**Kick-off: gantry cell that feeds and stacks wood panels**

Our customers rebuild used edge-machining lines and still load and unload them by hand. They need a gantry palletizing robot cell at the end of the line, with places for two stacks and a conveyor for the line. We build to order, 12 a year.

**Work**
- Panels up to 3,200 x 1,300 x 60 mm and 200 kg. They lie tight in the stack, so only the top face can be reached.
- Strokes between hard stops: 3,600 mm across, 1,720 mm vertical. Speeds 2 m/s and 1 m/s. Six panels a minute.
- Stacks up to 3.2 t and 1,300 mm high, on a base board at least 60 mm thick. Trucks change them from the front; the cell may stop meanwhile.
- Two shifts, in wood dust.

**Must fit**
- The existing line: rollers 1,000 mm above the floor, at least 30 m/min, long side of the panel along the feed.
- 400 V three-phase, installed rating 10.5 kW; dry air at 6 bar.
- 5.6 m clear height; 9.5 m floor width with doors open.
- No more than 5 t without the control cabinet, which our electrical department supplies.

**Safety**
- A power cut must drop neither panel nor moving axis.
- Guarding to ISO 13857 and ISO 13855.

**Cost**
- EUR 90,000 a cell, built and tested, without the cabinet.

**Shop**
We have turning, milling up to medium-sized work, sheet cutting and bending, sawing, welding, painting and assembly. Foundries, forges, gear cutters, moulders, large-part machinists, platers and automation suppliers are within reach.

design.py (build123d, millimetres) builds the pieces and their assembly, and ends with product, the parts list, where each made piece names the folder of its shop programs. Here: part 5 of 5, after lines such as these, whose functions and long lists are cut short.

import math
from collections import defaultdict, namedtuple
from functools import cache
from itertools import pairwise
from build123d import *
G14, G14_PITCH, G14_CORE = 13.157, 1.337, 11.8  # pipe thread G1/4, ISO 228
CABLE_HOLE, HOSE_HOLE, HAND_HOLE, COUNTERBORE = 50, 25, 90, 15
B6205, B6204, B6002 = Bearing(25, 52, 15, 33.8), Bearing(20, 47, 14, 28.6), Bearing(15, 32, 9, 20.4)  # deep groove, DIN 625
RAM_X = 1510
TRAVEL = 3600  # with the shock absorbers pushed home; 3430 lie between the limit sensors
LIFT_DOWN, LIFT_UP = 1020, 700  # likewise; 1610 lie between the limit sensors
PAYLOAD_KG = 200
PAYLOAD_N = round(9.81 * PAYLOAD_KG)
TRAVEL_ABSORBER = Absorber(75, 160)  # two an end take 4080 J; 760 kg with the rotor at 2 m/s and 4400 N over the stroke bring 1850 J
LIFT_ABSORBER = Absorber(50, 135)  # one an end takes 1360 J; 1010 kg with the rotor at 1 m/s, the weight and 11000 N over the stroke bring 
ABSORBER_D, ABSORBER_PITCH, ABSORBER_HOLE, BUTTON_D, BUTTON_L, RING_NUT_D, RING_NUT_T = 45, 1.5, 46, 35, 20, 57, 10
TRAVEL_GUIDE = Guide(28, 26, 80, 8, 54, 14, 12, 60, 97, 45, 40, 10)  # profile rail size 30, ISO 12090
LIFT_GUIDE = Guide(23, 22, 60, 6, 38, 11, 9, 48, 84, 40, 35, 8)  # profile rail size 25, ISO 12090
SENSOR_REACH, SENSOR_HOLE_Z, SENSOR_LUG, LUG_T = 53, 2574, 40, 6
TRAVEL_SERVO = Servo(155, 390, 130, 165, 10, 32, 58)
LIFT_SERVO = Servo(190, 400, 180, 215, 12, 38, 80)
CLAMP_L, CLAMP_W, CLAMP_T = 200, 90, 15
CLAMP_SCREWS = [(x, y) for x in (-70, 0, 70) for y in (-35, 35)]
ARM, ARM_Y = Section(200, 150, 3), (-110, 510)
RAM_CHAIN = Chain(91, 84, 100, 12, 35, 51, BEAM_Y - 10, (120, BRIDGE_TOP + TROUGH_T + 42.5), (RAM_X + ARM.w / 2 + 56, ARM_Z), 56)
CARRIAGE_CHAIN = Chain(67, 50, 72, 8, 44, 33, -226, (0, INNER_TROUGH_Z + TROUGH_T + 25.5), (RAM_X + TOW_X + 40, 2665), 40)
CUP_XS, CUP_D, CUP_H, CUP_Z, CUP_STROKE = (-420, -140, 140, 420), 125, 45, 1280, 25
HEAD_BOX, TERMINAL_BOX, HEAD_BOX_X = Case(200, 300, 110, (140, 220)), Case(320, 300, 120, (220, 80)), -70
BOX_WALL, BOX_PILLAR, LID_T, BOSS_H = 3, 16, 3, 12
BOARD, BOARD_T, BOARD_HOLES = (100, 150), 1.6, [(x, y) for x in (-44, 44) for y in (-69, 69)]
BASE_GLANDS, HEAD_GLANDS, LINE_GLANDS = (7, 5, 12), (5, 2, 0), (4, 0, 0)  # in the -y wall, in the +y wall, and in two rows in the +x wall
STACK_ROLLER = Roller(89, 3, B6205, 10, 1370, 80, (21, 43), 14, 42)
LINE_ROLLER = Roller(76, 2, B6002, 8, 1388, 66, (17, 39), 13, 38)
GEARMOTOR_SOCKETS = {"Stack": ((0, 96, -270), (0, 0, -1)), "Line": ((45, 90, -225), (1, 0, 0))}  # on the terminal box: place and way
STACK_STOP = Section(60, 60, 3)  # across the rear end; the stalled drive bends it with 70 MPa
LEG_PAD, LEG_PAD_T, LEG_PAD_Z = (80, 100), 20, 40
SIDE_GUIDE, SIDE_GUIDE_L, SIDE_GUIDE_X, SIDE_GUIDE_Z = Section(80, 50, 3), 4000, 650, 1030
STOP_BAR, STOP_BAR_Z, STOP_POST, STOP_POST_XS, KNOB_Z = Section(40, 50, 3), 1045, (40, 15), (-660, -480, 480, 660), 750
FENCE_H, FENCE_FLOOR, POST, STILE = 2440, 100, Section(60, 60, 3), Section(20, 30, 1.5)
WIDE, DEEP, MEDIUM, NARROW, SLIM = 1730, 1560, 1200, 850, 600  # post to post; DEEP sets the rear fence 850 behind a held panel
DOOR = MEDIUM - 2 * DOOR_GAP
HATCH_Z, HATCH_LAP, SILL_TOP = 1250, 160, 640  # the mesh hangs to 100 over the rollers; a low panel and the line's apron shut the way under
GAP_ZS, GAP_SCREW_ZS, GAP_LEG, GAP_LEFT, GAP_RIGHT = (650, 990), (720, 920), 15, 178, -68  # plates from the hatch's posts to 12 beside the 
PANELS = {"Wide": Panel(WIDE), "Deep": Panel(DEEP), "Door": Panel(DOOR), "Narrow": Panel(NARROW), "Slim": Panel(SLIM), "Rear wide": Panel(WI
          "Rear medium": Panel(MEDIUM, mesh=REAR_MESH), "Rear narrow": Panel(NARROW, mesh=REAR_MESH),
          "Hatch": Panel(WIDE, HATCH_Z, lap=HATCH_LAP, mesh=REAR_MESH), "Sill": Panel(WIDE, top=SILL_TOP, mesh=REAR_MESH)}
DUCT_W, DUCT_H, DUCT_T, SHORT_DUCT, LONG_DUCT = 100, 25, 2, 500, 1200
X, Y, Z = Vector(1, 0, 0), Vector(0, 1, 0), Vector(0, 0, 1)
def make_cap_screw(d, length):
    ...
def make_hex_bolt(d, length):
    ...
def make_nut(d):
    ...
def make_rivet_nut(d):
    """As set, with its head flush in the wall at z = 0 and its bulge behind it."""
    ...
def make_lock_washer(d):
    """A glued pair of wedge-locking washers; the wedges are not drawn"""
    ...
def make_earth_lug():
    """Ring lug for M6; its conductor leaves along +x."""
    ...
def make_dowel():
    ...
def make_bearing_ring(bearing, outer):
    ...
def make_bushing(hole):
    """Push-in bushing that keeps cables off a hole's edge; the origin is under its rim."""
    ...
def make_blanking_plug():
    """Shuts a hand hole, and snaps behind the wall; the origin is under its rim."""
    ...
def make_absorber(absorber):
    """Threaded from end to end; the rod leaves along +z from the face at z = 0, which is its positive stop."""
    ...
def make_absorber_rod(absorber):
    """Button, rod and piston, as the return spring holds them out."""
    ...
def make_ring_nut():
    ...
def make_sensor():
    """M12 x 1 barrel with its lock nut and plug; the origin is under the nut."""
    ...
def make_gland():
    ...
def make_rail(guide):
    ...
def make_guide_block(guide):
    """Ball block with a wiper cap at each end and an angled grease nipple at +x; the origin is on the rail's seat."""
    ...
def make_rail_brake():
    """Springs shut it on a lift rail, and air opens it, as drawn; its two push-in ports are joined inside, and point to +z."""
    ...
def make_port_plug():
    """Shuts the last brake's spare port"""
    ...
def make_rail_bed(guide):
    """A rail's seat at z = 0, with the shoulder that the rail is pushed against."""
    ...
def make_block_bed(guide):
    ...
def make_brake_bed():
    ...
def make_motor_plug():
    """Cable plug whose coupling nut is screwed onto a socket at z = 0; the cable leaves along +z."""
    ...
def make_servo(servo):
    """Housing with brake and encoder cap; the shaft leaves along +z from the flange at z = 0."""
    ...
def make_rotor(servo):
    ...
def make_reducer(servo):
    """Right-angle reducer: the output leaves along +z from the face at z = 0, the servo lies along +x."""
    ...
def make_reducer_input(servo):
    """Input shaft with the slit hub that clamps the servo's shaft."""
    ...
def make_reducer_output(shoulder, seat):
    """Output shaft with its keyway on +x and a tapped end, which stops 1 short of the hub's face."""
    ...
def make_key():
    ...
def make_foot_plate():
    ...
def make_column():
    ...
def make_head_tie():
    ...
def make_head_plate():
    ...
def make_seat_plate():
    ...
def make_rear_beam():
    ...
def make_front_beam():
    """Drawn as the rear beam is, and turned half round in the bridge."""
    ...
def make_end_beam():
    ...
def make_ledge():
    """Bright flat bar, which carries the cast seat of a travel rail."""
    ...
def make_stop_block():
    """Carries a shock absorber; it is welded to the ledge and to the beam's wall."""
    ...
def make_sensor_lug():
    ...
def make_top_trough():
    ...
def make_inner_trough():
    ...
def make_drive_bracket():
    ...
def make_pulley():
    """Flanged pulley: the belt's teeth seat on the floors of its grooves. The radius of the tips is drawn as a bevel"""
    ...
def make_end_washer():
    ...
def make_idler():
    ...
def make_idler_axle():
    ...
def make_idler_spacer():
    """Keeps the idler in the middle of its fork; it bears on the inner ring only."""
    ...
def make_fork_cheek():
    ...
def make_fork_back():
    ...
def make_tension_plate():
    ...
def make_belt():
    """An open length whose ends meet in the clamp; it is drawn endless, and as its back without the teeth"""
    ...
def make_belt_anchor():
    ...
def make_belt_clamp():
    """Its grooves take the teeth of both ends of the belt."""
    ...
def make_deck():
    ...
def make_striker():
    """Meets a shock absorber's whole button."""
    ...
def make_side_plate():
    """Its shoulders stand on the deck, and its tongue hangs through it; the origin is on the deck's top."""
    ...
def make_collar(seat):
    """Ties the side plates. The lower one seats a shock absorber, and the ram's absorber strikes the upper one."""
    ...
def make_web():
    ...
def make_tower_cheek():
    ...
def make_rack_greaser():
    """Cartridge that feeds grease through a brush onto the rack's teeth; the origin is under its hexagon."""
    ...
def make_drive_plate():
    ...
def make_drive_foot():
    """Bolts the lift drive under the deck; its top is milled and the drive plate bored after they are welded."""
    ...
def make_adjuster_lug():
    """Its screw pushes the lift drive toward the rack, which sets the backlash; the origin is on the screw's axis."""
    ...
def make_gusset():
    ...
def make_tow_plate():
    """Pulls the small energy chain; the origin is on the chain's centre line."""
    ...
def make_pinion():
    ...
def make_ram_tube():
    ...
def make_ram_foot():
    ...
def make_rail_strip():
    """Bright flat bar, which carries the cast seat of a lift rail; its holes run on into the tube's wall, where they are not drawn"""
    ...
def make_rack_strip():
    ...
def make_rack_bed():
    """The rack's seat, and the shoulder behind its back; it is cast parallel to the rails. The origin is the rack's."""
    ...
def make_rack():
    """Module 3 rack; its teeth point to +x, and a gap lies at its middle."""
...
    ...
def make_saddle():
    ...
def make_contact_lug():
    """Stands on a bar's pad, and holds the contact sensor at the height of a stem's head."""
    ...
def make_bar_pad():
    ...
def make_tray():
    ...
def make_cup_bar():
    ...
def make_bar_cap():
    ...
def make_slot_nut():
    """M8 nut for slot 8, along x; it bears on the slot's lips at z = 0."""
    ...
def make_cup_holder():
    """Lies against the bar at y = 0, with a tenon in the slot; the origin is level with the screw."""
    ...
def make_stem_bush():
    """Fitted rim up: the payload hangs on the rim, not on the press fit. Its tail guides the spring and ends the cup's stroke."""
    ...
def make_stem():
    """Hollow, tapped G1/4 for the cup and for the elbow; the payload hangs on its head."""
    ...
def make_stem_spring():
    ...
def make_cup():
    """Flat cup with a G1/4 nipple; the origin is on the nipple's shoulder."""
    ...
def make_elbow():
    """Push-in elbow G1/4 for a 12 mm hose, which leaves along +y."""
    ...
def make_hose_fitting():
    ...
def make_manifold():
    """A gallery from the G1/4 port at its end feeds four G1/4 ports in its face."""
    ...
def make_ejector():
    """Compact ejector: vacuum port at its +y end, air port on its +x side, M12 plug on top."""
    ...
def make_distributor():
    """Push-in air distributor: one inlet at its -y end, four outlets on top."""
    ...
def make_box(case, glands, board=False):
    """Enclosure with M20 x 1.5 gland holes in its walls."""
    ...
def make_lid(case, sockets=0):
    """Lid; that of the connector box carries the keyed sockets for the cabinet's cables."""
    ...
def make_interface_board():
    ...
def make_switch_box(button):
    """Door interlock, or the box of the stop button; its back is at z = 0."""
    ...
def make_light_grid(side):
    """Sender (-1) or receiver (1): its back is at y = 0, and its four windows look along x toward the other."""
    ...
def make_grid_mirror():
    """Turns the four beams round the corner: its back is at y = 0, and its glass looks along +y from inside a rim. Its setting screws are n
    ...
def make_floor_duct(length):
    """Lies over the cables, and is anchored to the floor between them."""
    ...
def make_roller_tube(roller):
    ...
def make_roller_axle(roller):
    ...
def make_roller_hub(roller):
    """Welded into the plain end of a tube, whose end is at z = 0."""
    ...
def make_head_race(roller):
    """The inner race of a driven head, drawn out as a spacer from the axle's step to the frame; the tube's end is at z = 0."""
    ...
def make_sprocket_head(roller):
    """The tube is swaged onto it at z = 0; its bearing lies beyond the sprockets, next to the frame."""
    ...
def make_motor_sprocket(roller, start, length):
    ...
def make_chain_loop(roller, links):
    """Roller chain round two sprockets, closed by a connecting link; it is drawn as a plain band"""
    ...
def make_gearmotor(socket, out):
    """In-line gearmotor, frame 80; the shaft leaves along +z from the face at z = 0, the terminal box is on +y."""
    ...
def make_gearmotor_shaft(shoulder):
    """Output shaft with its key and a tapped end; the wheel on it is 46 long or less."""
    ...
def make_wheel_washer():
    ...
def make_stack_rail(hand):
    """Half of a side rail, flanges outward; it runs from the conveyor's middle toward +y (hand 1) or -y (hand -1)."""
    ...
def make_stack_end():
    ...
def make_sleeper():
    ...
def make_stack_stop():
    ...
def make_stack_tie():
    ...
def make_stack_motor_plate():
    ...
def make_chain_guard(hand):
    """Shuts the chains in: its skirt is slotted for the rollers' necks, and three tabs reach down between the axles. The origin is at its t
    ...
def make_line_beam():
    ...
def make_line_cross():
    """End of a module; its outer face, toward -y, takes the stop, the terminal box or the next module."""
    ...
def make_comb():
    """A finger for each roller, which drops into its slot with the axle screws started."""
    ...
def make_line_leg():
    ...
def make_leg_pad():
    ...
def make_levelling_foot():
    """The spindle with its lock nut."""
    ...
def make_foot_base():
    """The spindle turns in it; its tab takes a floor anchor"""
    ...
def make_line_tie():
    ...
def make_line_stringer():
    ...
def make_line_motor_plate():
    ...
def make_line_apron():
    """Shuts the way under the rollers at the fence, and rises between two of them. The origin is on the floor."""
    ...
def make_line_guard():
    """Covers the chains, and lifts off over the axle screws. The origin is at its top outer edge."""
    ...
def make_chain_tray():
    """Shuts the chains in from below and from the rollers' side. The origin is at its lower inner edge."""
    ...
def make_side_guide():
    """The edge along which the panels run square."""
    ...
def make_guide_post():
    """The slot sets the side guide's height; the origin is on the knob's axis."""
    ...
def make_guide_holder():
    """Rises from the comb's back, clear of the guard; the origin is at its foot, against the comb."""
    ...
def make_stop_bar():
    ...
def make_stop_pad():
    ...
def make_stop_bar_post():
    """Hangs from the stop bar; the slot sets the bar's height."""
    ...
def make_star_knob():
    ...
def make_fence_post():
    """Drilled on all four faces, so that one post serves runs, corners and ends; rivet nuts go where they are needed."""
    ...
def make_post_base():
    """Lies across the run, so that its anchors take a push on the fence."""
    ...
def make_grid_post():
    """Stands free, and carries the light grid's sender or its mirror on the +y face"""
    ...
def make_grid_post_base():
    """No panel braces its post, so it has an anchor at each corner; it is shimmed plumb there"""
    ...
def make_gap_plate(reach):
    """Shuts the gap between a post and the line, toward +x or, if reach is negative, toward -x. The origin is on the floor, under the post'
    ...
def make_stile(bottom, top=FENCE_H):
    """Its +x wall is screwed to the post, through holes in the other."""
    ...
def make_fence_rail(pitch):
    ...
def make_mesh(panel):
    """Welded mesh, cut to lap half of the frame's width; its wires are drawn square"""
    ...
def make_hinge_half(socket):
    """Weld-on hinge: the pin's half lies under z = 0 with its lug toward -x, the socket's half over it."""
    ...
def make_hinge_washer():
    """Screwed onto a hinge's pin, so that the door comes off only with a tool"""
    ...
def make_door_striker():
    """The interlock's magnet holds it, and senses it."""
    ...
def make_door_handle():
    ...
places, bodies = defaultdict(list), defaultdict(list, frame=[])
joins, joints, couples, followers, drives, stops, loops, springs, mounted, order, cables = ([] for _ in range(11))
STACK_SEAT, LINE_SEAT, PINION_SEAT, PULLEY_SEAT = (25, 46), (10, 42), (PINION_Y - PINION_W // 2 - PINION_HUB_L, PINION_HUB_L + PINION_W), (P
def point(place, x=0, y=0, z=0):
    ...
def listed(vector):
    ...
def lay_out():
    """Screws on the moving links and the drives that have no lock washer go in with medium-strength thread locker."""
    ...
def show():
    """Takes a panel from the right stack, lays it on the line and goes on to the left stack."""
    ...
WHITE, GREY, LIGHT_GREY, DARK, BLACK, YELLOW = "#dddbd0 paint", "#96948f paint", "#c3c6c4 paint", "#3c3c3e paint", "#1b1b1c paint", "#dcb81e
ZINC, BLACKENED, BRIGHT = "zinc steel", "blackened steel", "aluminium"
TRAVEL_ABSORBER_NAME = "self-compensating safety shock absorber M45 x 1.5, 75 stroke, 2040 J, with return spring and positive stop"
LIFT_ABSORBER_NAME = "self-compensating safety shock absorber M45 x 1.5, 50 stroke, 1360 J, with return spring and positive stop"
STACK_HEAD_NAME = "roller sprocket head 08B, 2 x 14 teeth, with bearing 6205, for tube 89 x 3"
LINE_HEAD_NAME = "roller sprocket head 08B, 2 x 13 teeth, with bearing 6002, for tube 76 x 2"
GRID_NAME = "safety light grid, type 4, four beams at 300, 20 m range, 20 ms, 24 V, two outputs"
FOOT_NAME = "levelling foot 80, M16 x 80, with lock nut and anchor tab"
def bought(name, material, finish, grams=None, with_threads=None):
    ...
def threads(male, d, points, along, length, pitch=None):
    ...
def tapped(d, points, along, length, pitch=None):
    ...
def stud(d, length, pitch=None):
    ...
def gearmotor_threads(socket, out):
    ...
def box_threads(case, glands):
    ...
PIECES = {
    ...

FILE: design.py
    "Stop bar cap": bought("ribbed tube plug 40 x 50", "LDPE", "black plastic"),
    "Key": bought("parallel key DIN 6885 A 10 x 8 x 50", "steel", "steel"),
    "Belt": bought("toothed belt 50 AT10, polyurethane with steel cords", "TPU", "black rubber", 3100),
    "Pulley": bought("flanged pulley AT10, 32 teeth, for a 50 belt, keyed bore 32", "steel", BLACKENED),
    "Belt clamp": bought("clamp plate 200 x 90 for belt 50 AT10", "aluminium", BRIGHT, None, tapped(8, CLAMP_SCREWS, -Z, CLAMP_T)),
    "Rack": bought("right-hand helical rack module 3, 29 x 29 x 2000, hardened and ground", "steel", BLACKENED, 11200),
    "Rack greaser": bought("single-point lubricator 125 ml, G1/4, with brush", "PA6", "grey plastic", 220, stud(G14, 9, G14_PITCH)),
    "Bearing 6205 inner ring": {"bought": "BEARING 6205"},
    "Bearing 6205 outer ring": {"bought": "BEARING 6205"},
    "Bearing 6204 inner ring": {"bought": "BEARING 6204"},
    "Bearing 6204 outer ring": {"bought": "BEARING 6204"},
    "Bearing 6002 inner ring": {"bought": "BEARING 6002"},
    "Bearing 6002 outer ring": {"bought": "BEARING 6002"},
    "Bushing 50": bought("push-in cable bushing (grommet) for a 50 mm hole", "PA6", "black plastic"),
    "Bushing 25": bought("push-in cable bushing (grommet) for a 25 mm hole", "PA6", "black plastic"),
    "Travel absorber": bought(TRAVEL_ABSORBER_NAME, "steel", BLACKENED, 1300, stud(ABSORBER_D, TRAVEL_ABSORBER.length, ABSORBER_PITCH)),
    "Travel absorber rod": bought(TRAVEL_ABSORBER_NAME, "steel", "steel", 330),
    "Lift absorber": bought(LIFT_ABSORBER_NAME, "steel", BLACKENED, 1100, stud(ABSORBER_D, LIFT_ABSORBER.length, ABSORBER_PITCH)),
    "Lift absorber rod": bought(LIFT_ABSORBER_NAME, "steel", "steel", 300),
    "Ring nut": bought("slotted ring nut M45 x 1.5", "steel", BLACKENED, None, tapped(ABSORBER_D, [(0, 0, 0)], Z, RING_NUT_T, ABSORBER_PITCH)),
    "Limit sensor": bought("inductive sensor M12 x 1, 24 V PNP, 6 mm range, with plug", "brass", "nickel", 40, stud(12, SENSOR_REACH, 1)),
    "Light sensor": bought("diffuse light sensor M12 x 1, 24 V PNP, 400 mm range, with plug", "brass", "nickel", 40, stud(12, SENSOR_REACH, 1)),
    "Ram chain link": bought("energy chain 91 pitch, 100 x 84, R150: link", "PA6-GF30", "black plastic"),
    "Ram chain foot": bought("energy chain 91 pitch, 100 x 84, R150: fixed bracket with strain relief", "PA6-GF30", "black plastic"),
    "Ram chain head": bought("energy chain 91 pitch, 100 x 84, R150: moving bracket with strain relief", "PA6-GF30", "black plastic"),
    "Carriage chain link": bought("energy chain 67 pitch, 72 x 50, R90: link", "PA6-GF30", "black plastic"),
    "Carriage chain foot": bought("energy chain 67 pitch, 72 x 50, R90: fixed bracket with strain relief", "PA6-GF30", "black plastic"),
    "Carriage chain head": bought("energy chain 67 pitch, 72 x 50, R90: moving bracket with strain relief", "PA6-GF30", "black plastic"),
    "Bar cap": bought("profile end cap 40 x 80", "PA6", "grey plastic"),
    "Slot nut": bought("slot nut M8 for slot 8", "steel", ZINC, 10, tapped(8, [(0, 0, 0)], -Z, 6.5)),
    "Cup": bought("flat suction cup 125 mm, G1/4, with sealing ring and flow valve", "rubber NBR", "#7a2f2a rubber", 190, threads(True, G14, [(0, 0, 0)], Z, 9, G14_PITCH)),
    "Elbow": bought("push-in swivel elbow G1/4 x 12, with sealant on its thread", "brass", "nickel", 45, stud(G14, 9, G14_PITCH)),
    "Hose fitting": bought("push-in fitting G1/4 x 12, with sealant on its thread", "brass", "nickel", 25, stud(G14, 9, G14_PITCH)),
    "Ejector": bought("compact vacuum ejector 180 Nl/min with latching suction valve and blow-off valve, 24 V 1.3 W each, holding valve, filter and vacuum switch", "PA6-GF30", "white plastic", 560),
    "Air distributor": bought("push-in air distributor 12 to 4 x 8", "PBT-GF30", "grey plastic", 90),
    "Gland": bought("cable gland M20 x 1.5", "PA6", "black plastic", 12, stud(20, 8, 1.5)),
    "Head box": bought("aluminium enclosure 200 x 300 x 110: base", "aluminium", WHITE, 1400, box_threads(HEAD_BOX, HEAD_GLANDS) + tapped(3, [(x, y, BOSS_H) for x, y in BOARD_HOLES], -Z, 8)),
    "Head box lid": bought("aluminium enclosure 200 x 300 x 110: lid", "aluminium", WHITE),
    "Terminal box": bought("terminal enclosure 320 x 300 x 120: base", "aluminium", LIGHT_GREY, 2300, box_threads(TERMINAL_BOX, LINE_GLANDS)),
    "Terminal box lid": bought("terminal enclosure 320 x 300 x 120: lid", "aluminium", LIGHT_GREY),
    "Connector box": bought("connector enclosure 320 x 300 x 120: base", "aluminium", LIGHT_GREY, 2300, box_threads(TERMINAL_BOX, BASE_GLANDS)),
    "Connector lid": bought("connector enclosure 320 x 300 x 120: lid with four keyed modular sockets, 500 V 40 A, signals and air", "aluminium", LIGHT_GREY, 1900),
    "Door interlock": bought("guard interlock switch with holding magnet, 24 V, two channels", "PA6-GF30", "black plastic", 700),
    "Stop button": bought("emergency stop button in its box, 24 V, two channels", "PC", "red plastic", 200),
    "Light grid sender": bought(f"{GRID_NAME}: sender", "aluminium", YELLOW, 1500),
    "Light grid receiver": bought(f"{GRID_NAME}: receiver", "aluminium", YELLOW, 1500),
    "Light grid mirror": bought("adjustable deflecting mirror 100 x 1010 for four beams at 300, in its housing", "aluminium", BRIGHT, 2500),
    "Sprocket head": bought(STACK_HEAD_NAME, "steel", BLACKENED, 950),
    "Sprocket head race": bought(STACK_HEAD_NAME, "steel", "steel", 100),
    "Line sprocket head": bought(LINE_HEAD_NAME, "steel", BLACKENED, 650),
    "Line sprocket head race": bought(LINE_HEAD_NAME, "steel", "steel", 40),
    "Stack gearmotor": bought("three-phase geared motor 400 V 0.75 kW, 50:1", "aluminium", DARK, 16000, gearmotor_threads(*GEARMOTOR_SOCKETS["Stack"])),
    "Stack motor shaft": bought("three-phase geared motor 400 V 0.75 kW, 50:1", "steel", "steel", 700, tapped(10, [Z * (sum(STACK_SEAT) - 1)], -Z, 22)),
    "Line gearmotor": bought("three-phase geared motor 400 V 0.75 kW, 10:1", "aluminium", DARK, 16000, gearmotor_threads(*GEARMOTOR_SOCKETS["Line"])),
    "Line motor shaft": bought("three-phase geared motor 400 V 0.75 kW, 10:1", "steel", "steel", 700, tapped(10, [Z * (sum(LINE_SEAT) - 1)], -Z, 22)),
    "Motor sprocket": bought("double sprocket 08B, 14 teeth, keyed bore 25", "steel", BLACKENED),
    "Line motor sprocket": bought("double sprocket 08B, 13 teeth, keyed bore 25", "steel", BLACKENED),
    "Chain loop 36": bought("roller chain 08B-1, 36 links", "steel", BLACKENED, 320),
    "Chain loop 38": bought("roller chain 08B-1, 38 links", "steel", BLACKENED, 340),
    "Chain loop 40": bought("roller chain 08B-1, 40 links", "steel", BLACKENED, 360),
    "Chain loop 44": bought("roller chain 08B-1, 44 links", "steel", BLACKENED, 390),
    "Chain loop 46": bought("roller chain 08B-1, 46 links", "steel", BLACKENED, 410),
    "Levelling foot": bought(FOOT_NAME, "steel", ZINC, 170, threads(True, 16, [Z * LEG_PAD_Z], Z, 100 - LEG_PAD_Z)),
    "Levelling foot base": bought(FOOT_NAME, "steel", ZINC, 400),
    "Star knob": bought("star knob 50 with stud M10 x 30", "PA6-GF30", "black plastic", 55, stud(10, 30)),
    "Dowel": {"bought": "ISO2338 12x40"},
    "Nut M10": {"bought": "ISO4032 M10"},
    "Nut M12": {"bought": "ISO4032 M12"},
}


def pieces():
    kinds = {name: kind if "bought" in kind else {"folder": name.lower().replace(" ", "_"), **kind} for name, kind in PIECES.items()}
    standards = {"Screw": "ISO4762", "Bolt": "ISO4017"}
    return {name: kinds.get(name) or {"bought": f"{standards[name.split()[0]]} {name.split()[1]}"} for name, copies in places.items() if copies}


if __name__ == "__main__":
    lay_out()
    assembly = Compound(children=[
        *[place * make_foot_plate() for place in places["Foot plate"]],  # Foot plate
        *[place * make_column() for place in places["Column"]],  # Column
        *[place * make_head_tie() for place in places["Head tie"]],  # Head tie
        *[place * make_head_plate() for place in places["Head plate"]],  # Head plate
        *[place * make_seat_plate() for place in places["Seat plate"]],  # Seat plate
        *[place * make_rear_beam() for place in places["Rear beam"]],  # Rear beam
        *[place * make_front_beam() for place in places["Front beam"]],  # Front beam
        *[place * make_end_beam() for place in places["End beam"]],  # End beam
        *[place * make_ledge() for place in places["Ledge"]],  # Ledge
        *[place * make_sensor_lug() for place in places["Sensor lug"]],  # Sensor lug
        *[place * make_top_trough() for place in places["Top trough"]],  # Top trough
        *[place * make_inner_trough() for place in places["Inner trough"]],  # Inner trough
        *[place * make_drive_bracket() for place in places["Drive bracket"]],  # Drive bracket
        *[place * make_tension_plate() for place in places["Tension plate"]],  # Tension plate
        *[place * make_stop_block() for place in places["Stop block"]],  # Stop block
        *[place * make_end_washer() for place in places["End washer"]],  # End washer
        *[place * make_fork_cheek() for place in places["Fork cheek"]],  # Fork cheek
        *[place * make_fork_back() for place in places["Fork back"]],  # Fork back
        *[place * make_idler() for place in places["Idler"]],  # Idler
        *[place * make_idler_axle() for place in places["Idler axle"]],  # Idler axle
        *[place * make_idler_spacer() for place in places["Idler spacer"]],  # Idler spacer
        *[place * make_belt_anchor() for place in places["Belt anchor"]],  # Belt anchor
        *[place * make_deck() for place in places["Deck"]],  # Deck
        *[place * make_side_plate() for place in places["Side plate"]],  # Side plate
        *[place * make_collar(False) for place in places["Collar"]],  # Collar
        *[place * make_collar(True) for place in places["Lower collar"]],  # Lower collar

        *[place * make_striker() for place in places["Striker"]],  # Striker
        *[place * make_adjuster_lug() for place in places["Adjuster lug"]],  # Adjuster lug
        *[place * make_drive_foot() for place in places["Drive foot"]],  # Drive foot
        *[place * make_web() for place in places["Web"]],  # Web
        *[place * make_tower_cheek() for place in places["Tower cheek"]],  # Tower cheek
        *[place * make_drive_plate() for place in places["Drive plate"]],  # Drive plate
        *[place * make_gusset() for place in places["Gusset"]],  # Gusset
        *[place * make_tow_plate() for place in places["Tow plate"]],  # Tow plate
        *[place * make_pinion() for place in places["Pinion"]],  # Pinion
        *[place * make_ram_tube() for place in places["Ram tube"]],  # Ram tube
        *[place * make_ram_foot() for place in places["Ram foot"]],  # Ram foot
        *[place * make_rail_strip() for place in places["Rail strip"]],  # Rail strip
        *[place * make_rack_strip() for place in places["Rack strip"]],  # Rack strip
        *[place * make_flag() for place in places["Flag"]],  # Flag
        *[place * make_catch_block() for place in places["Catch block"]],  # Catch block
        *[place * make_catch_rib() for place in places["Catch rib"]],  # Catch rib
        *[place * make_chain_arm() for place in places["Chain arm"]],  # Chain arm
        *[place * make_tube_plug(ARM) for place in places["Arm cap"]],  # Arm cap
        *[place * make_ladder_rail() for place in places["Ladder rail"]],  # Ladder rail
        *[place * make_ladder_end() for place in places["Ladder end"]],  # Ladder end
        *[place * make_rung() for place in places["Rung"]],  # Rung
        *[place * make_saddle() for place in places["Saddle"]],  # Saddle
        *[place * make_bar_pad() for place in places["Bar pad"]],  # Bar pad
        *[place * make_contact_lug() for place in places["Contact lug"]],  # Contact lug
        *[place * make_tray() for place in places["Tray"]],  # Tray
        *[place * make_cup_bar() for place in places["Cup bar"]],  # Cup bar
        *[place * make_cup_holder() for place in places["Cup holder"]],  # Cup holder
        *[place * make_manifold() for place in places["Manifold"]],  # Manifold
        *[place * make_stem_bush() for place in places["Stem bush"]],  # Stem bush
        *[place * make_stem() for place in places["Stem"]],  # Stem
        *[place * make_stem_spring() for place in places["Stem spring"]],  # Stem spring
        *[place * make_interface_board() for place in places["Interface board"]],  # Interface board
        *[place * make_stack_rail(1) for place in places["Stack rail"]],  # Stack rail
        *[place * make_stack_rail(-1) for place in places["Stack rail mirrored"]],  # Stack rail mirrored
        *[place * make_stack_end() for place in places["Stack end"]],  # Stack end
        *[place * make_sleeper() for place in places["Sleeper"]],  # Sleeper
        *[place * make_stack_stop() for place in places["Stack stop"]],  # Stack stop
        *[place * make_stack_tie() for place in places["Stack tie"]],  # Stack tie
        *[place * make_stack_motor_plate() for place in places["Stack motor plate"]],  # Stack motor plate
        *[place * make_line_beam() for place in places["Line beam"]],  # Line beam
        *[place * make_comb() for place in places["Comb"]],  # Comb
        *[place * make_chain_tray() for place in places["Chain tray"]],  # Chain tray
        *[place * make_guide_holder() for place in places["Guide holder"]],  # Guide holder
        *[place * make_line_leg() for place in places["Line leg"]],  # Line leg
        *[place * make_leg_pad() for place in places["Leg pad"]],  # Leg pad
        *[place * make_line_tie() for place in places["Line tie"]],  # Line tie
        *[place * make_line_stringer() for place in places["Line stringer"]],  # Line stringer
        *[place * make_line_motor_plate() for place in places["Line motor plate"]],  # Line motor plate
        *[place * make_line_apron() for place in places["Line apron"]],  # Line apron
        *[place * make_line_cross() for place in places["Line cross beam"]],  # Line cross beam
        *[place * make_chain_guard(1) for place in places["Chain guard"]],  # Chain guard
        *[place * make_chain_guard(-1) for place in places["Chain guard mirrored"]],  # Chain guard mirrored
        *[place * make_line_guard() for place in places["Line guard"]],  # Line guard
        *[place * make_side_guide() for place in places["Side guide"]],  # Side guide
        *[place * make_guide_post() for place in places["Guide post"]],  # Guide post
        *[place * make_stop_bar() for place in places["Stop bar"]],  # Stop bar
        *[place * make_stop_bar_post() for place in places["Stop bar post"]],  # Stop bar post
        *[place * make_wheel_washer() for place in places["Wheel washer"]],  # Wheel washer
        *[place * make_roller_tube(STACK_ROLLER) for place in places["Stack tube"]],  # Stack tube
        *[place * make_roller_axle(STACK_ROLLER) for place in places["Stack axle"]],  # Stack axle
        *[place * make_roller_hub(STACK_ROLLER) for place in places["Stack hub"]],  # Stack hub
        *[place * make_roller_tube(LINE_ROLLER) for place in places["Line tube"]],  # Line tube
        *[place * make_roller_axle(LINE_ROLLER) for place in places["Line axle"]],  # Line axle
        *[place * make_roller_hub(LINE_ROLLER) for place in places["Line hub"]],  # Line hub
        *[place * make_fence_post() for place in places["Fence post"]],  # Fence post
        *[place * make_post_base() for place in places["Post base"]],  # Post base
        *[place * make_grid_post() for place in places["Grid post"]],  # Grid post
        *[place * make_grid_post_base() for place in places["Grid post base"]],  # Grid post base
        *[place * make_gap_plate(GAP_LEFT) for place in places["Left gap plate"]],  # Left gap plate
        *[place * make_gap_plate(GAP_RIGHT) for place in places["Right gap plate"]],  # Right gap plate
        *[place * make_stile(FENCE_FLOOR) for place in places["Stile"]],  # Stile
        *[place * make_stile(HATCH_Z) for place in places["Hatch stile"]],  # Hatch stile
        *[place * make_stile(FENCE_FLOOR, SILL_TOP) for place in places["Sill stile"]],  # Sill stile
        *[place * make_fence_rail(WIDE) for place in places["Wide fence rail"]],  # Wide fence rail
        *[place * make_fence_rail(DEEP) for place in places["Deep fence rail"]],  # Deep fence rail
        *[place * make_fence_rail(MEDIUM) for place in places["Medium fence rail"]],  # Medium fence rail
        *[place * make_fence_rail(DOOR) for place in places["Door fence rail"]],  # Door fence rail
        *[place * make_fence_rail(NARROW) for place in places["Narrow fence rail"]],  # Narrow fence rail
        *[place * make_fence_rail(SLIM) for place in places["Slim fence rail"]],  # Slim fence rail
        *[place * make_mesh(PANELS["Wide"]) for place in places["Wide mesh"]],  # Wide mesh
        *[place * make_mesh(PANELS["Hatch"]) for place in places["Hatch mesh"]],  # Hatch mesh
        *[place * make_mesh(PANELS["Sill"]) for place in places["Sill mesh"]],  # Sill mesh
        *[place * make_mesh(PANELS["Rear wide"]) for place in places["Rear wide mesh"]],  # Rear wide mesh
        *[place * make_mesh(PANELS["Rear medium"]) for place in places["Rear medium mesh"]],  # Rear medium mesh
        *[place * make_mesh(PANELS["Rear narrow"]) for place in places["Rear narrow mesh"]],  # Rear narrow mesh
        *[place * make_mesh(PANELS["Deep"]) for place in places["Deep mesh"]],  # Deep mesh
        *[place * make_mesh(PANELS["Door"]) for place in places["Door mesh"]],  # Door mesh
        *[place * make_mesh(PANELS["Narrow"]) for place in places["Narrow mesh"]],  # Narrow mesh
        *[place * make_mesh(PANELS["Slim"]) for place in places["Slim mesh"]],  # Slim mesh
        *[place * make_door_striker() for place in places["Door striker"]],  # Door striker
        *[place * make_hinge_half(False) for place in places["Hinge pin"]],  # Hinge pin
        *[place * make_hinge_half(True) for place in places["Hinge socket"]],  # Hinge socket
        *[place * make_hinge_washer() for place in places["Hinge washer"]],  # Hinge washer
        *[place * make_door_handle() for place in places["Door handle"]],  # Door handle
        *[place * make_tube_plug(POST) for place in places["Post cap"]],  # Post cap
        *[place * make_tube_plug(STACK_STOP) for place in places["Stack stop cap"]],  # Stack stop cap
        *[place * make_tube_plug(SIDE_GUIDE) for place in places["Side guide cap"]],  # Side guide cap
        *[place * make_blanking_plug() for place in places["Blanking plug"]],  # Blanking plug
        *[place * make_stop_pad() for place in places["Stop pad"]],  # Stop pad
        *[place * make_floor_duct(SHORT_DUCT) for place in places["Short floor duct"]],  # Short floor duct
        *[place * make_floor_duct(LONG_DUCT) for place in places["Long floor duct"]],  # Long floor duct
        *[place * make_rail_bed(TRAVEL_GUIDE) for place in places["Travel rail seat"]],  # Travel rail seat
        *[place * make_block_bed(TRAVEL_GUIDE) for place in places["Travel block seat"]],  # Travel block seat
        *[place * make_rail_bed(LIFT_GUIDE) for place in places["Lift rail seat"]],  # Lift rail seat
        *[place * make_block_bed(LIFT_GUIDE) for place in places["Lift block seat"]],  # Lift block seat
        *[place * make_brake_bed() for place in places["Brake seat"]],  # Brake seat
        *[place * make_rack_bed() for place in places["Rack seat"]],  # Rack seat
        *[place * make_rail(TRAVEL_GUIDE) for place in places["Travel rail"]],  # Travel rail
        *[place * make_guide_block(TRAVEL_GUIDE) for place in places["Travel block"]],  # Travel block
        *[place * make_rail(LIFT_GUIDE) for place in places["Lift rail"]],  # Lift rail
        *[place * make_guide_block(LIFT_GUIDE) for place in places["Lift block"]],  # Lift block
        *[place * make_rail_brake() for place in places["Rail brake"]],  # Rail brake
        *[place * make_port_plug() for place in places["Port plug"]],  # Port plug
        *[place * make_servo(TRAVEL_SERVO) for place in places["Travel servo"]],  # Travel servo
        *[place * make_rotor(TRAVEL_SERVO) for place in places["Travel rotor"]],  # Travel rotor
        *[place * make_reducer(TRAVEL_SERVO) for place in places["Travel reducer"]],  # Travel reducer
        *[place * make_reducer_output(*PULLEY_SEAT) for place in places["Travel output shaft"]],  # Travel output shaft
        *[place * make_reducer_input(TRAVEL_SERVO) for place in places["Travel input shaft"]],  # Travel input shaft
        *[place * make_servo(LIFT_SERVO) for place in places["Lift servo"]],  # Lift servo
        *[place * make_rotor(LIFT_SERVO) for place in places["Lift rotor"]],  # Lift rotor
        *[place * make_reducer(LIFT_SERVO) for place in places["Lift reducer"]],  # Lift reducer
        *[place * make_reducer_output(*PINION_SEAT) for place in places["Lift output shaft"]],  # Lift output shaft
        *[place * make_reducer_input(LIFT_SERVO) for place in places["Lift input shaft"]],  # Lift input shaft
        *[place * make_motor_plug() for place in places["Motor plug"]],  # Motor plug
        *[place * make_rivet_nut(5) for place in places["Rivet nut M5"]],  # Rivet nut M5
        *[place * make_rivet_nut(6) for place in places["Rivet nut M6"]],  # Rivet nut M6
        *[place * make_rivet_nut(10) for place in places["Rivet nut M10"]],  # Rivet nut M10
        *[place * make_lock_washer(10) for place in places["Lock washer M10"]],  # Lock washer M10
        *[place * make_lock_washer(12) for place in places["Lock washer M12"]],  # Lock washer M12
        *[place * make_earth_lug() for place in places["Earth lug"]],  # Earth lug
        *[place * make_tube_plug(STOP_BAR) for place in places["Stop bar cap"]],  # Stop bar cap
        *[place * make_key() for place in places["Key"]],  # Key
        *[place * make_belt() for place in places["Belt"]],  # Belt
        *[place * make_pulley() for place in places["Pulley"]],  # Pulley
        *[place * make_belt_clamp() for place in places["Belt clamp"]],  # Belt clamp
        *[place * make_rack() for place in places["Rack"]],  # Rack
        *[place * make_rack_greaser() for place in places["Rack greaser"]],  # Rack greaser
        *[place * make_bearing_ring(B6205, False) for place in places["Bearing 6205 inner ring"]],  # Bearing 6205 inner ring
        *[place * make_bearing_ring(B6205, True) for place in places["Bearing 6205 outer ring"]],  # Bearing 6205 outer ring
        *[place * make_bearing_ring(B6204, False) for place in places["Bearing 6204 inner ring"]],  # Bearing 6204 inner ring
        *[place * make_bearing_ring(B6204, True) for place in places["Bearing 6204 outer ring"]],  # Bearing 6204 outer ring
        *[place * make_bearing_ring(B6002, False) for place in places["Bearing 6002 inner ring"]],  # Bearing 6002 inner ring
        *[place * make_bearing_ring(B6002, True) for place in places["Bearing 6002 outer ring"]],  # Bearing 6002 outer ring
        *[place * make_bushing(CABLE_HOLE) for place in places["Bushing 50"]],  # Bushing 50
        *[place * make_bushing(HOSE_HOLE) for place in places["Bushing 25"]],  # Bushing 25
        *[place * make_absorber(TRAVEL_ABSORBER) for place in places["Travel absorber"]],  # Travel absorber
        *[place * make_absorber_rod(TRAVEL_ABSORBER) for place in places["Travel absorber rod"]],  # Travel absorber rod
        *[place * make_absorber(LIFT_ABSORBER) for place in places["Lift absorber"]],  # Lift absorber
        *[place * make_absorber_rod(LIFT_ABSORBER) for place in places["Lift absorber rod"]],  # Lift absorber rod
        *[place * make_ring_nut() for place in places["Ring nut"]],  # Ring nut
        *[place * make_sensor() for place in places["Limit sensor"]],  # Limit sensor
        *[place * make_sensor() for place in places["Light sensor"]],  # Light sensor
        *[place * make_chain_link(RAM_CHAIN) for place in places["Ram chain link"]],  # Ram chain link
        *[place * make_chain_foot(RAM_CHAIN) for place in places["Ram chain foot"]],  # Ram chain foot
        *[place * make_chain_head(RAM_CHAIN) for place in places["Ram chain head"]],  # Ram chain head
        *[place * make_chain_link(CARRIAGE_CHAIN) for place in places["Carriage chain link"]],  # Carriage chain link
        *[place * make_chain_foot(CARRIAGE_CHAIN) for place in places["Carriage chain foot"]],  # Carriage chain foot
        *[place * make_chain_head(CARRIAGE_CHAIN) for place in places["Carriage chain head"]],  # Carriage chain head
        *[place * make_bar_cap() for place in places["Bar cap"]],  # Bar cap
        *[place * make_slot_nut() for place in places["Slot nut"]],  # Slot nut
        *[place * make_cup() for place in places["Cup"]],  # Cup
        *[place * make_elbow() for place in places["Elbow"]],  # Elbow
        *[place * make_hose_fitting() for place in places["Hose fitting"]],  # Hose fitting
        *[place * make_ejector() for place in places["Ejector"]],  # Ejector
        *[place * make_distributor() for place in places["Air distributor"]],  # Air distributor
        *[place * make_gland() for place in places["Gland"]],  # Gland
        *[place * make_box(HEAD_BOX, HEAD_GLANDS, True) for place in places["Head box"]],  # Head box
        *[place * make_lid(HEAD_BOX) for place in places["Head box lid"]],  # Head box lid
        *[place * make_box(TERMINAL_BOX, LINE_GLANDS) for place in places["Terminal box"]],  # Terminal box
        *[place * make_lid(TERMINAL_BOX) for place in places["Terminal box lid"]],  # Terminal box lid
        *[place * make_box(TERMINAL_BOX, BASE_GLANDS) for place in places["Connector box"]],  # Connector box
        *[place * make_lid(TERMINAL_BOX, 4) for place in places["Connector lid"]],  # Connector lid
        *[place * make_switch_box(False) for place in places["Door interlock"]],  # Door interlock
        *[place * make_switch_box(True) for place in places["Stop button"]],  # Stop button
        *[place * make_light_grid(-1) for place in places["Light grid sender"]],  # Light grid sender
        *[place * make_light_grid(1) for place in places["Light grid receiver"]],  # Light grid receiver
        *[place * make_grid_mirror() for place in places["Light grid mirror"]],  # Light grid mirror
        *[place * make_sprocket_head(STACK_ROLLER) for place in places["Sprocket head"]],  # Sprocket head
        *[place * make_head_race(STACK_ROLLER) for place in places["Sprocket head race"]],  # Sprocket head race
        *[place * make_sprocket_head(LINE_ROLLER) for place in places["Line sprocket head"]],  # Line sprocket head
        *[place * make_head_race(LINE_ROLLER) for place in places["Line sprocket head race"]],  # Line sprocket head race
        *[place * make_gearmotor(*GEARMOTOR_SOCKETS["Stack"]) for place in places["Stack gearmotor"]],  # Stack gearmotor
        *[place * make_gearmotor_shaft(STACK_SEAT) for place in places["Stack motor shaft"]],  # Stack motor shaft
        *[place * make_gearmotor(*GEARMOTOR_SOCKETS["Line"]) for place in places["Line gearmotor"]],  # Line gearmotor
        *[place * make_gearmotor_shaft(LINE_SEAT) for place in places["Line motor shaft"]],  # Line motor shaft
        *[place * make_motor_sprocket(STACK_ROLLER, 10, STACK_SEAT[1]) for place in places["Motor sprocket"]],  # Motor sprocket
        *[place * make_motor_sprocket(LINE_ROLLER, 6, LINE_SEAT[1]) for place in places["Line motor sprocket"]],  # Line motor sprocket
        *[place * make_chain_loop(LINE_ROLLER, 36) for place in places["Chain loop 36"]],  # Chain loop 36
        *[place * make_chain_loop(STACK_ROLLER, 38) for place in places["Chain loop 38"]],  # Chain loop 38
        *[place * make_chain_loop(LINE_ROLLER, 40) for place in places["Chain loop 40"]],  # Chain loop 40
        *[place * make_chain_loop(STACK_ROLLER, 44) for place in places["Chain loop 44"]],  # Chain loop 44
        *[place * make_chain_loop(STACK_ROLLER, 46) for place in places["Chain loop 46"]],  # Chain loop 46
        *[place * make_levelling_foot() for place in places["Levelling foot"]],  # Levelling foot
        *[place * make_foot_base() for place in places["Levelling foot base"]],  # Levelling foot base
        *[place * make_star_knob() for place in places["Star knob"]],  # Star knob
        *[place * make_dowel() for place in places["Dowel"]],  # Dowel
        *[place * make_nut(10) for place in places["Nut M10"]],  # Nut M10
        *[place * make_nut(12) for place in places["Nut M12"]],  # Nut M12
        *[place * make_cap_screw(3, 8) for place in places["Screw M3x8"]],  # Screw M3x8
        *[place * make_cap_screw(5, 12) for place in places["Screw M5x12"]],  # Screw M5x12
        *[place * make_cap_screw(5, 16) for place in places["Screw M5x16"]],  # Screw M5x16
        *[place * make_cap_screw(6, 10) for place in places["Screw M6x10"]],  # Screw M6x10
        *[place * make_cap_screw(6, 12) for place in places["Screw M6x12"]],  # Screw M6x12
        *[place * make_cap_screw(6, 16) for place in places["Screw M6x16"]],  # Screw M6x16
        *[place * make_cap_screw(6, 20) for place in places["Screw M6x20"]],  # Screw M6x20
        *[place * make_cap_screw(6, 25) for place in places["Screw M6x25"]],  # Screw M6x25
        *[place * make_cap_screw(8, 18) for place in places["Screw M8x18"]],  # Screw M8x18
        *[place * make_cap_screw(8, 20) for place in places["Screw M8x20"]],  # Screw M8x20
        *[place * make_cap_screw(8, 25) for place in places["Screw M8x25"]],  # Screw M8x25
        *[place * make_cap_screw(8, 30) for place in places["Screw M8x30"]],  # Screw M8x30
        *[place * make_cap_screw(8, 35) for place in places["Screw M8x35"]],  # Screw M8x35
        *[place * make_cap_screw(8, 65) for place in places["Screw M8x65"]],  # Screw M8x65
        *[place * make_cap_screw(10, 20) for place in places["Screw M10x20"]],  # Screw M10x20
        *[place * make_cap_screw(10, 25) for place in places["Screw M10x25"]],  # Screw M10x25
        *[place * make_cap_screw(10, 30) for place in places["Screw M10x30"]],  # Screw M10x30
        *[place * make_cap_screw(10, 35) for place in places["Screw M10x35"]],  # Screw M10x35
        *[place * make_cap_screw(12, 30) for place in places["Screw M12x30"]],  # Screw M12x30
        *[place * make_cap_screw(12, 35) for place in places["Screw M12x35"]],  # Screw M12x35
        *[place * make_cap_screw(12, 40) for place in places["Screw M12x40"]],  # Screw M12x40
        *[place * make_cap_screw(16, 40) for place in places["Screw M16x40"]],  # Screw M16x40
        *[place * make_hex_bolt(10, 20) for place in places["Bolt M10x20"]],  # Bolt M10x20
        *[place * make_hex_bolt(10, 60) for place in places["Bolt M10x60"]],  # Bolt M10x60
        *[place * make_hex_bolt(12, 20) for place in places["Bolt M12x20"]],  # Bolt M12x20
        *[place * make_hex_bolt(12, 100) for place in places["Bolt M12x100"]],  # Bolt M12x100
        *[place * make_hex_bolt(20, 50) for place in places["Bolt M20x50"]],  # Bolt M20x50
    ])
    product = {
        "name": "Bridge panel feeder and stacker",
        "yearly": 12,
        "pieces": pieces(),
        "bodies": bodies,
        "joins": joins,
        "joints": joints,
        "stops": stops,
        "loops": loops,
        "couples": couples,
        "followers": followers,
        "springs": springs,
        "drives": drives,
        "tools": [{"on": "Saddle-1", "at": [RAM_X, 0, CUP_Z], "payload_kg": PAYLOAD_KG}],
        # Supply, from the cabinet through the keyed sockets of the connector box; every power cable carries its earth core:
        #   400 V 3~ 25 A: travel drive (6.5 A, 20 A peak), lift drive (10 A, 26 A peak), three inverters (2 A each);
        #   each has its own breaker and limits its motor's heat, the servos' by the thermistor on the encoder cable;
        #   the servo drives share a braking resistor, 1.5 kW lasting and 15 kW peak, with a thermal switch
        #   24 V 10 A, fused: travel brake (1 A), lift brake (1.5 A), sensors, light grid, stop circuit, interface board (fused 2 A)
        #   air at 6 bar, 720 Nl/min while gripping, from a receiver behind a check valve and a pressure switch: if the supply fails, the panel is set down
        # Each servo and its brake: its drive and the drive's brake output, orange 4G2.5 + 2 x 1 (13); its encoder: the same drive, orange (9);
        #   those of the travel axis up the rear column and round the coil, those of the lift through the carriage chain
        # Two rail brakes: a 3/2 valve on the safety relay, which vents them; one hose (6) through the carriage chain, and on from brake to brake; the last port is plugged
        # Two travel and two lift limit sensors: PLC inputs, 3 x 0.34 (6) each. Short of them the drives keep to a safely limited position and speed; the carriage meets its absorbers at 1.4 m/s at most
        # Interface board J1: 24 V and PLC, 14 x 0.34 (9) through the ram chain; four ejectors J2 to J5, stack sensor J6, contact sensor J7 (6 each)
        # Stack gearmotors: an inverter each, 4G1.5 (10); four stack eyes: PLC inputs (6 each)
        # Line gearmotor and two panel eyes: inverter and PLC inputs, hybrid (12) to the terminal box
        # Three stop buttons (7; the rear one in series with the door's), door interlock (7) and light grid (6 to sender and receiver):
        # two channels each to the safety relay, which stops all five drives on ramps of 0.4 s, drops all brakes and takes the torque off, until it is reset at the cabinet;
        # the grid is never muted: the stacks stay behind its beams, and the truck that changes one stops the cell;
        # the ejectors' latching valves keep the vacuum on. The board's lamps are for service, with the lid off
        # Earth: 10 mm2 (6) to a screw of their own on the bridge's foot, the carriage and the three conveyors
        "cables": cables,
        "carries": [{"on": [f"Stem-{k + 1}" for k in range(len(places["Stem"]))], "newtons": PAYLOAD_N}],
        "order": order,
        "tolerances": {"together": [["Head plate", "Seat plate"], ["Saddle", "Ram foot"]]},  # dowel holes, once the joint is squared and bolted
        "show": show(),
        "stands": False,  # bridge, conveyors, ducts and fence are anchored
        "mounted": mounted,  # the floor anchors belong to the site
        "spec": {
            "grams": 4_300_000, "volts": 400, "watts": 10_500,
            "work": [{"drive": drive["joint"], "by": "motor", "out": drive["joint"], "travel": stroke, "newtons": force, "rated": drive["rated"]}
                     for drive, stroke, force in zip(drives, (TRAVEL, LIFT_UP + LIFT_DOWN), (1400, PAYLOAD_N))],
            # From a cup through its stem, and through the manifold; the 0.75 bar is a vacuum, and the hoses between are among the cables
            "flows": [{"of": "air", "bar": 0.75, "in": listed(start), "out": listed(point(elbow, 0, 25, 18)), "bore": 5}
                      for start, elbow in ((point(places["Cup"][0], z=-15), places["Elbow"][1]), (point(places["Hose fitting"][0], z=15), places["Elbow"][0]))],
        },
    }
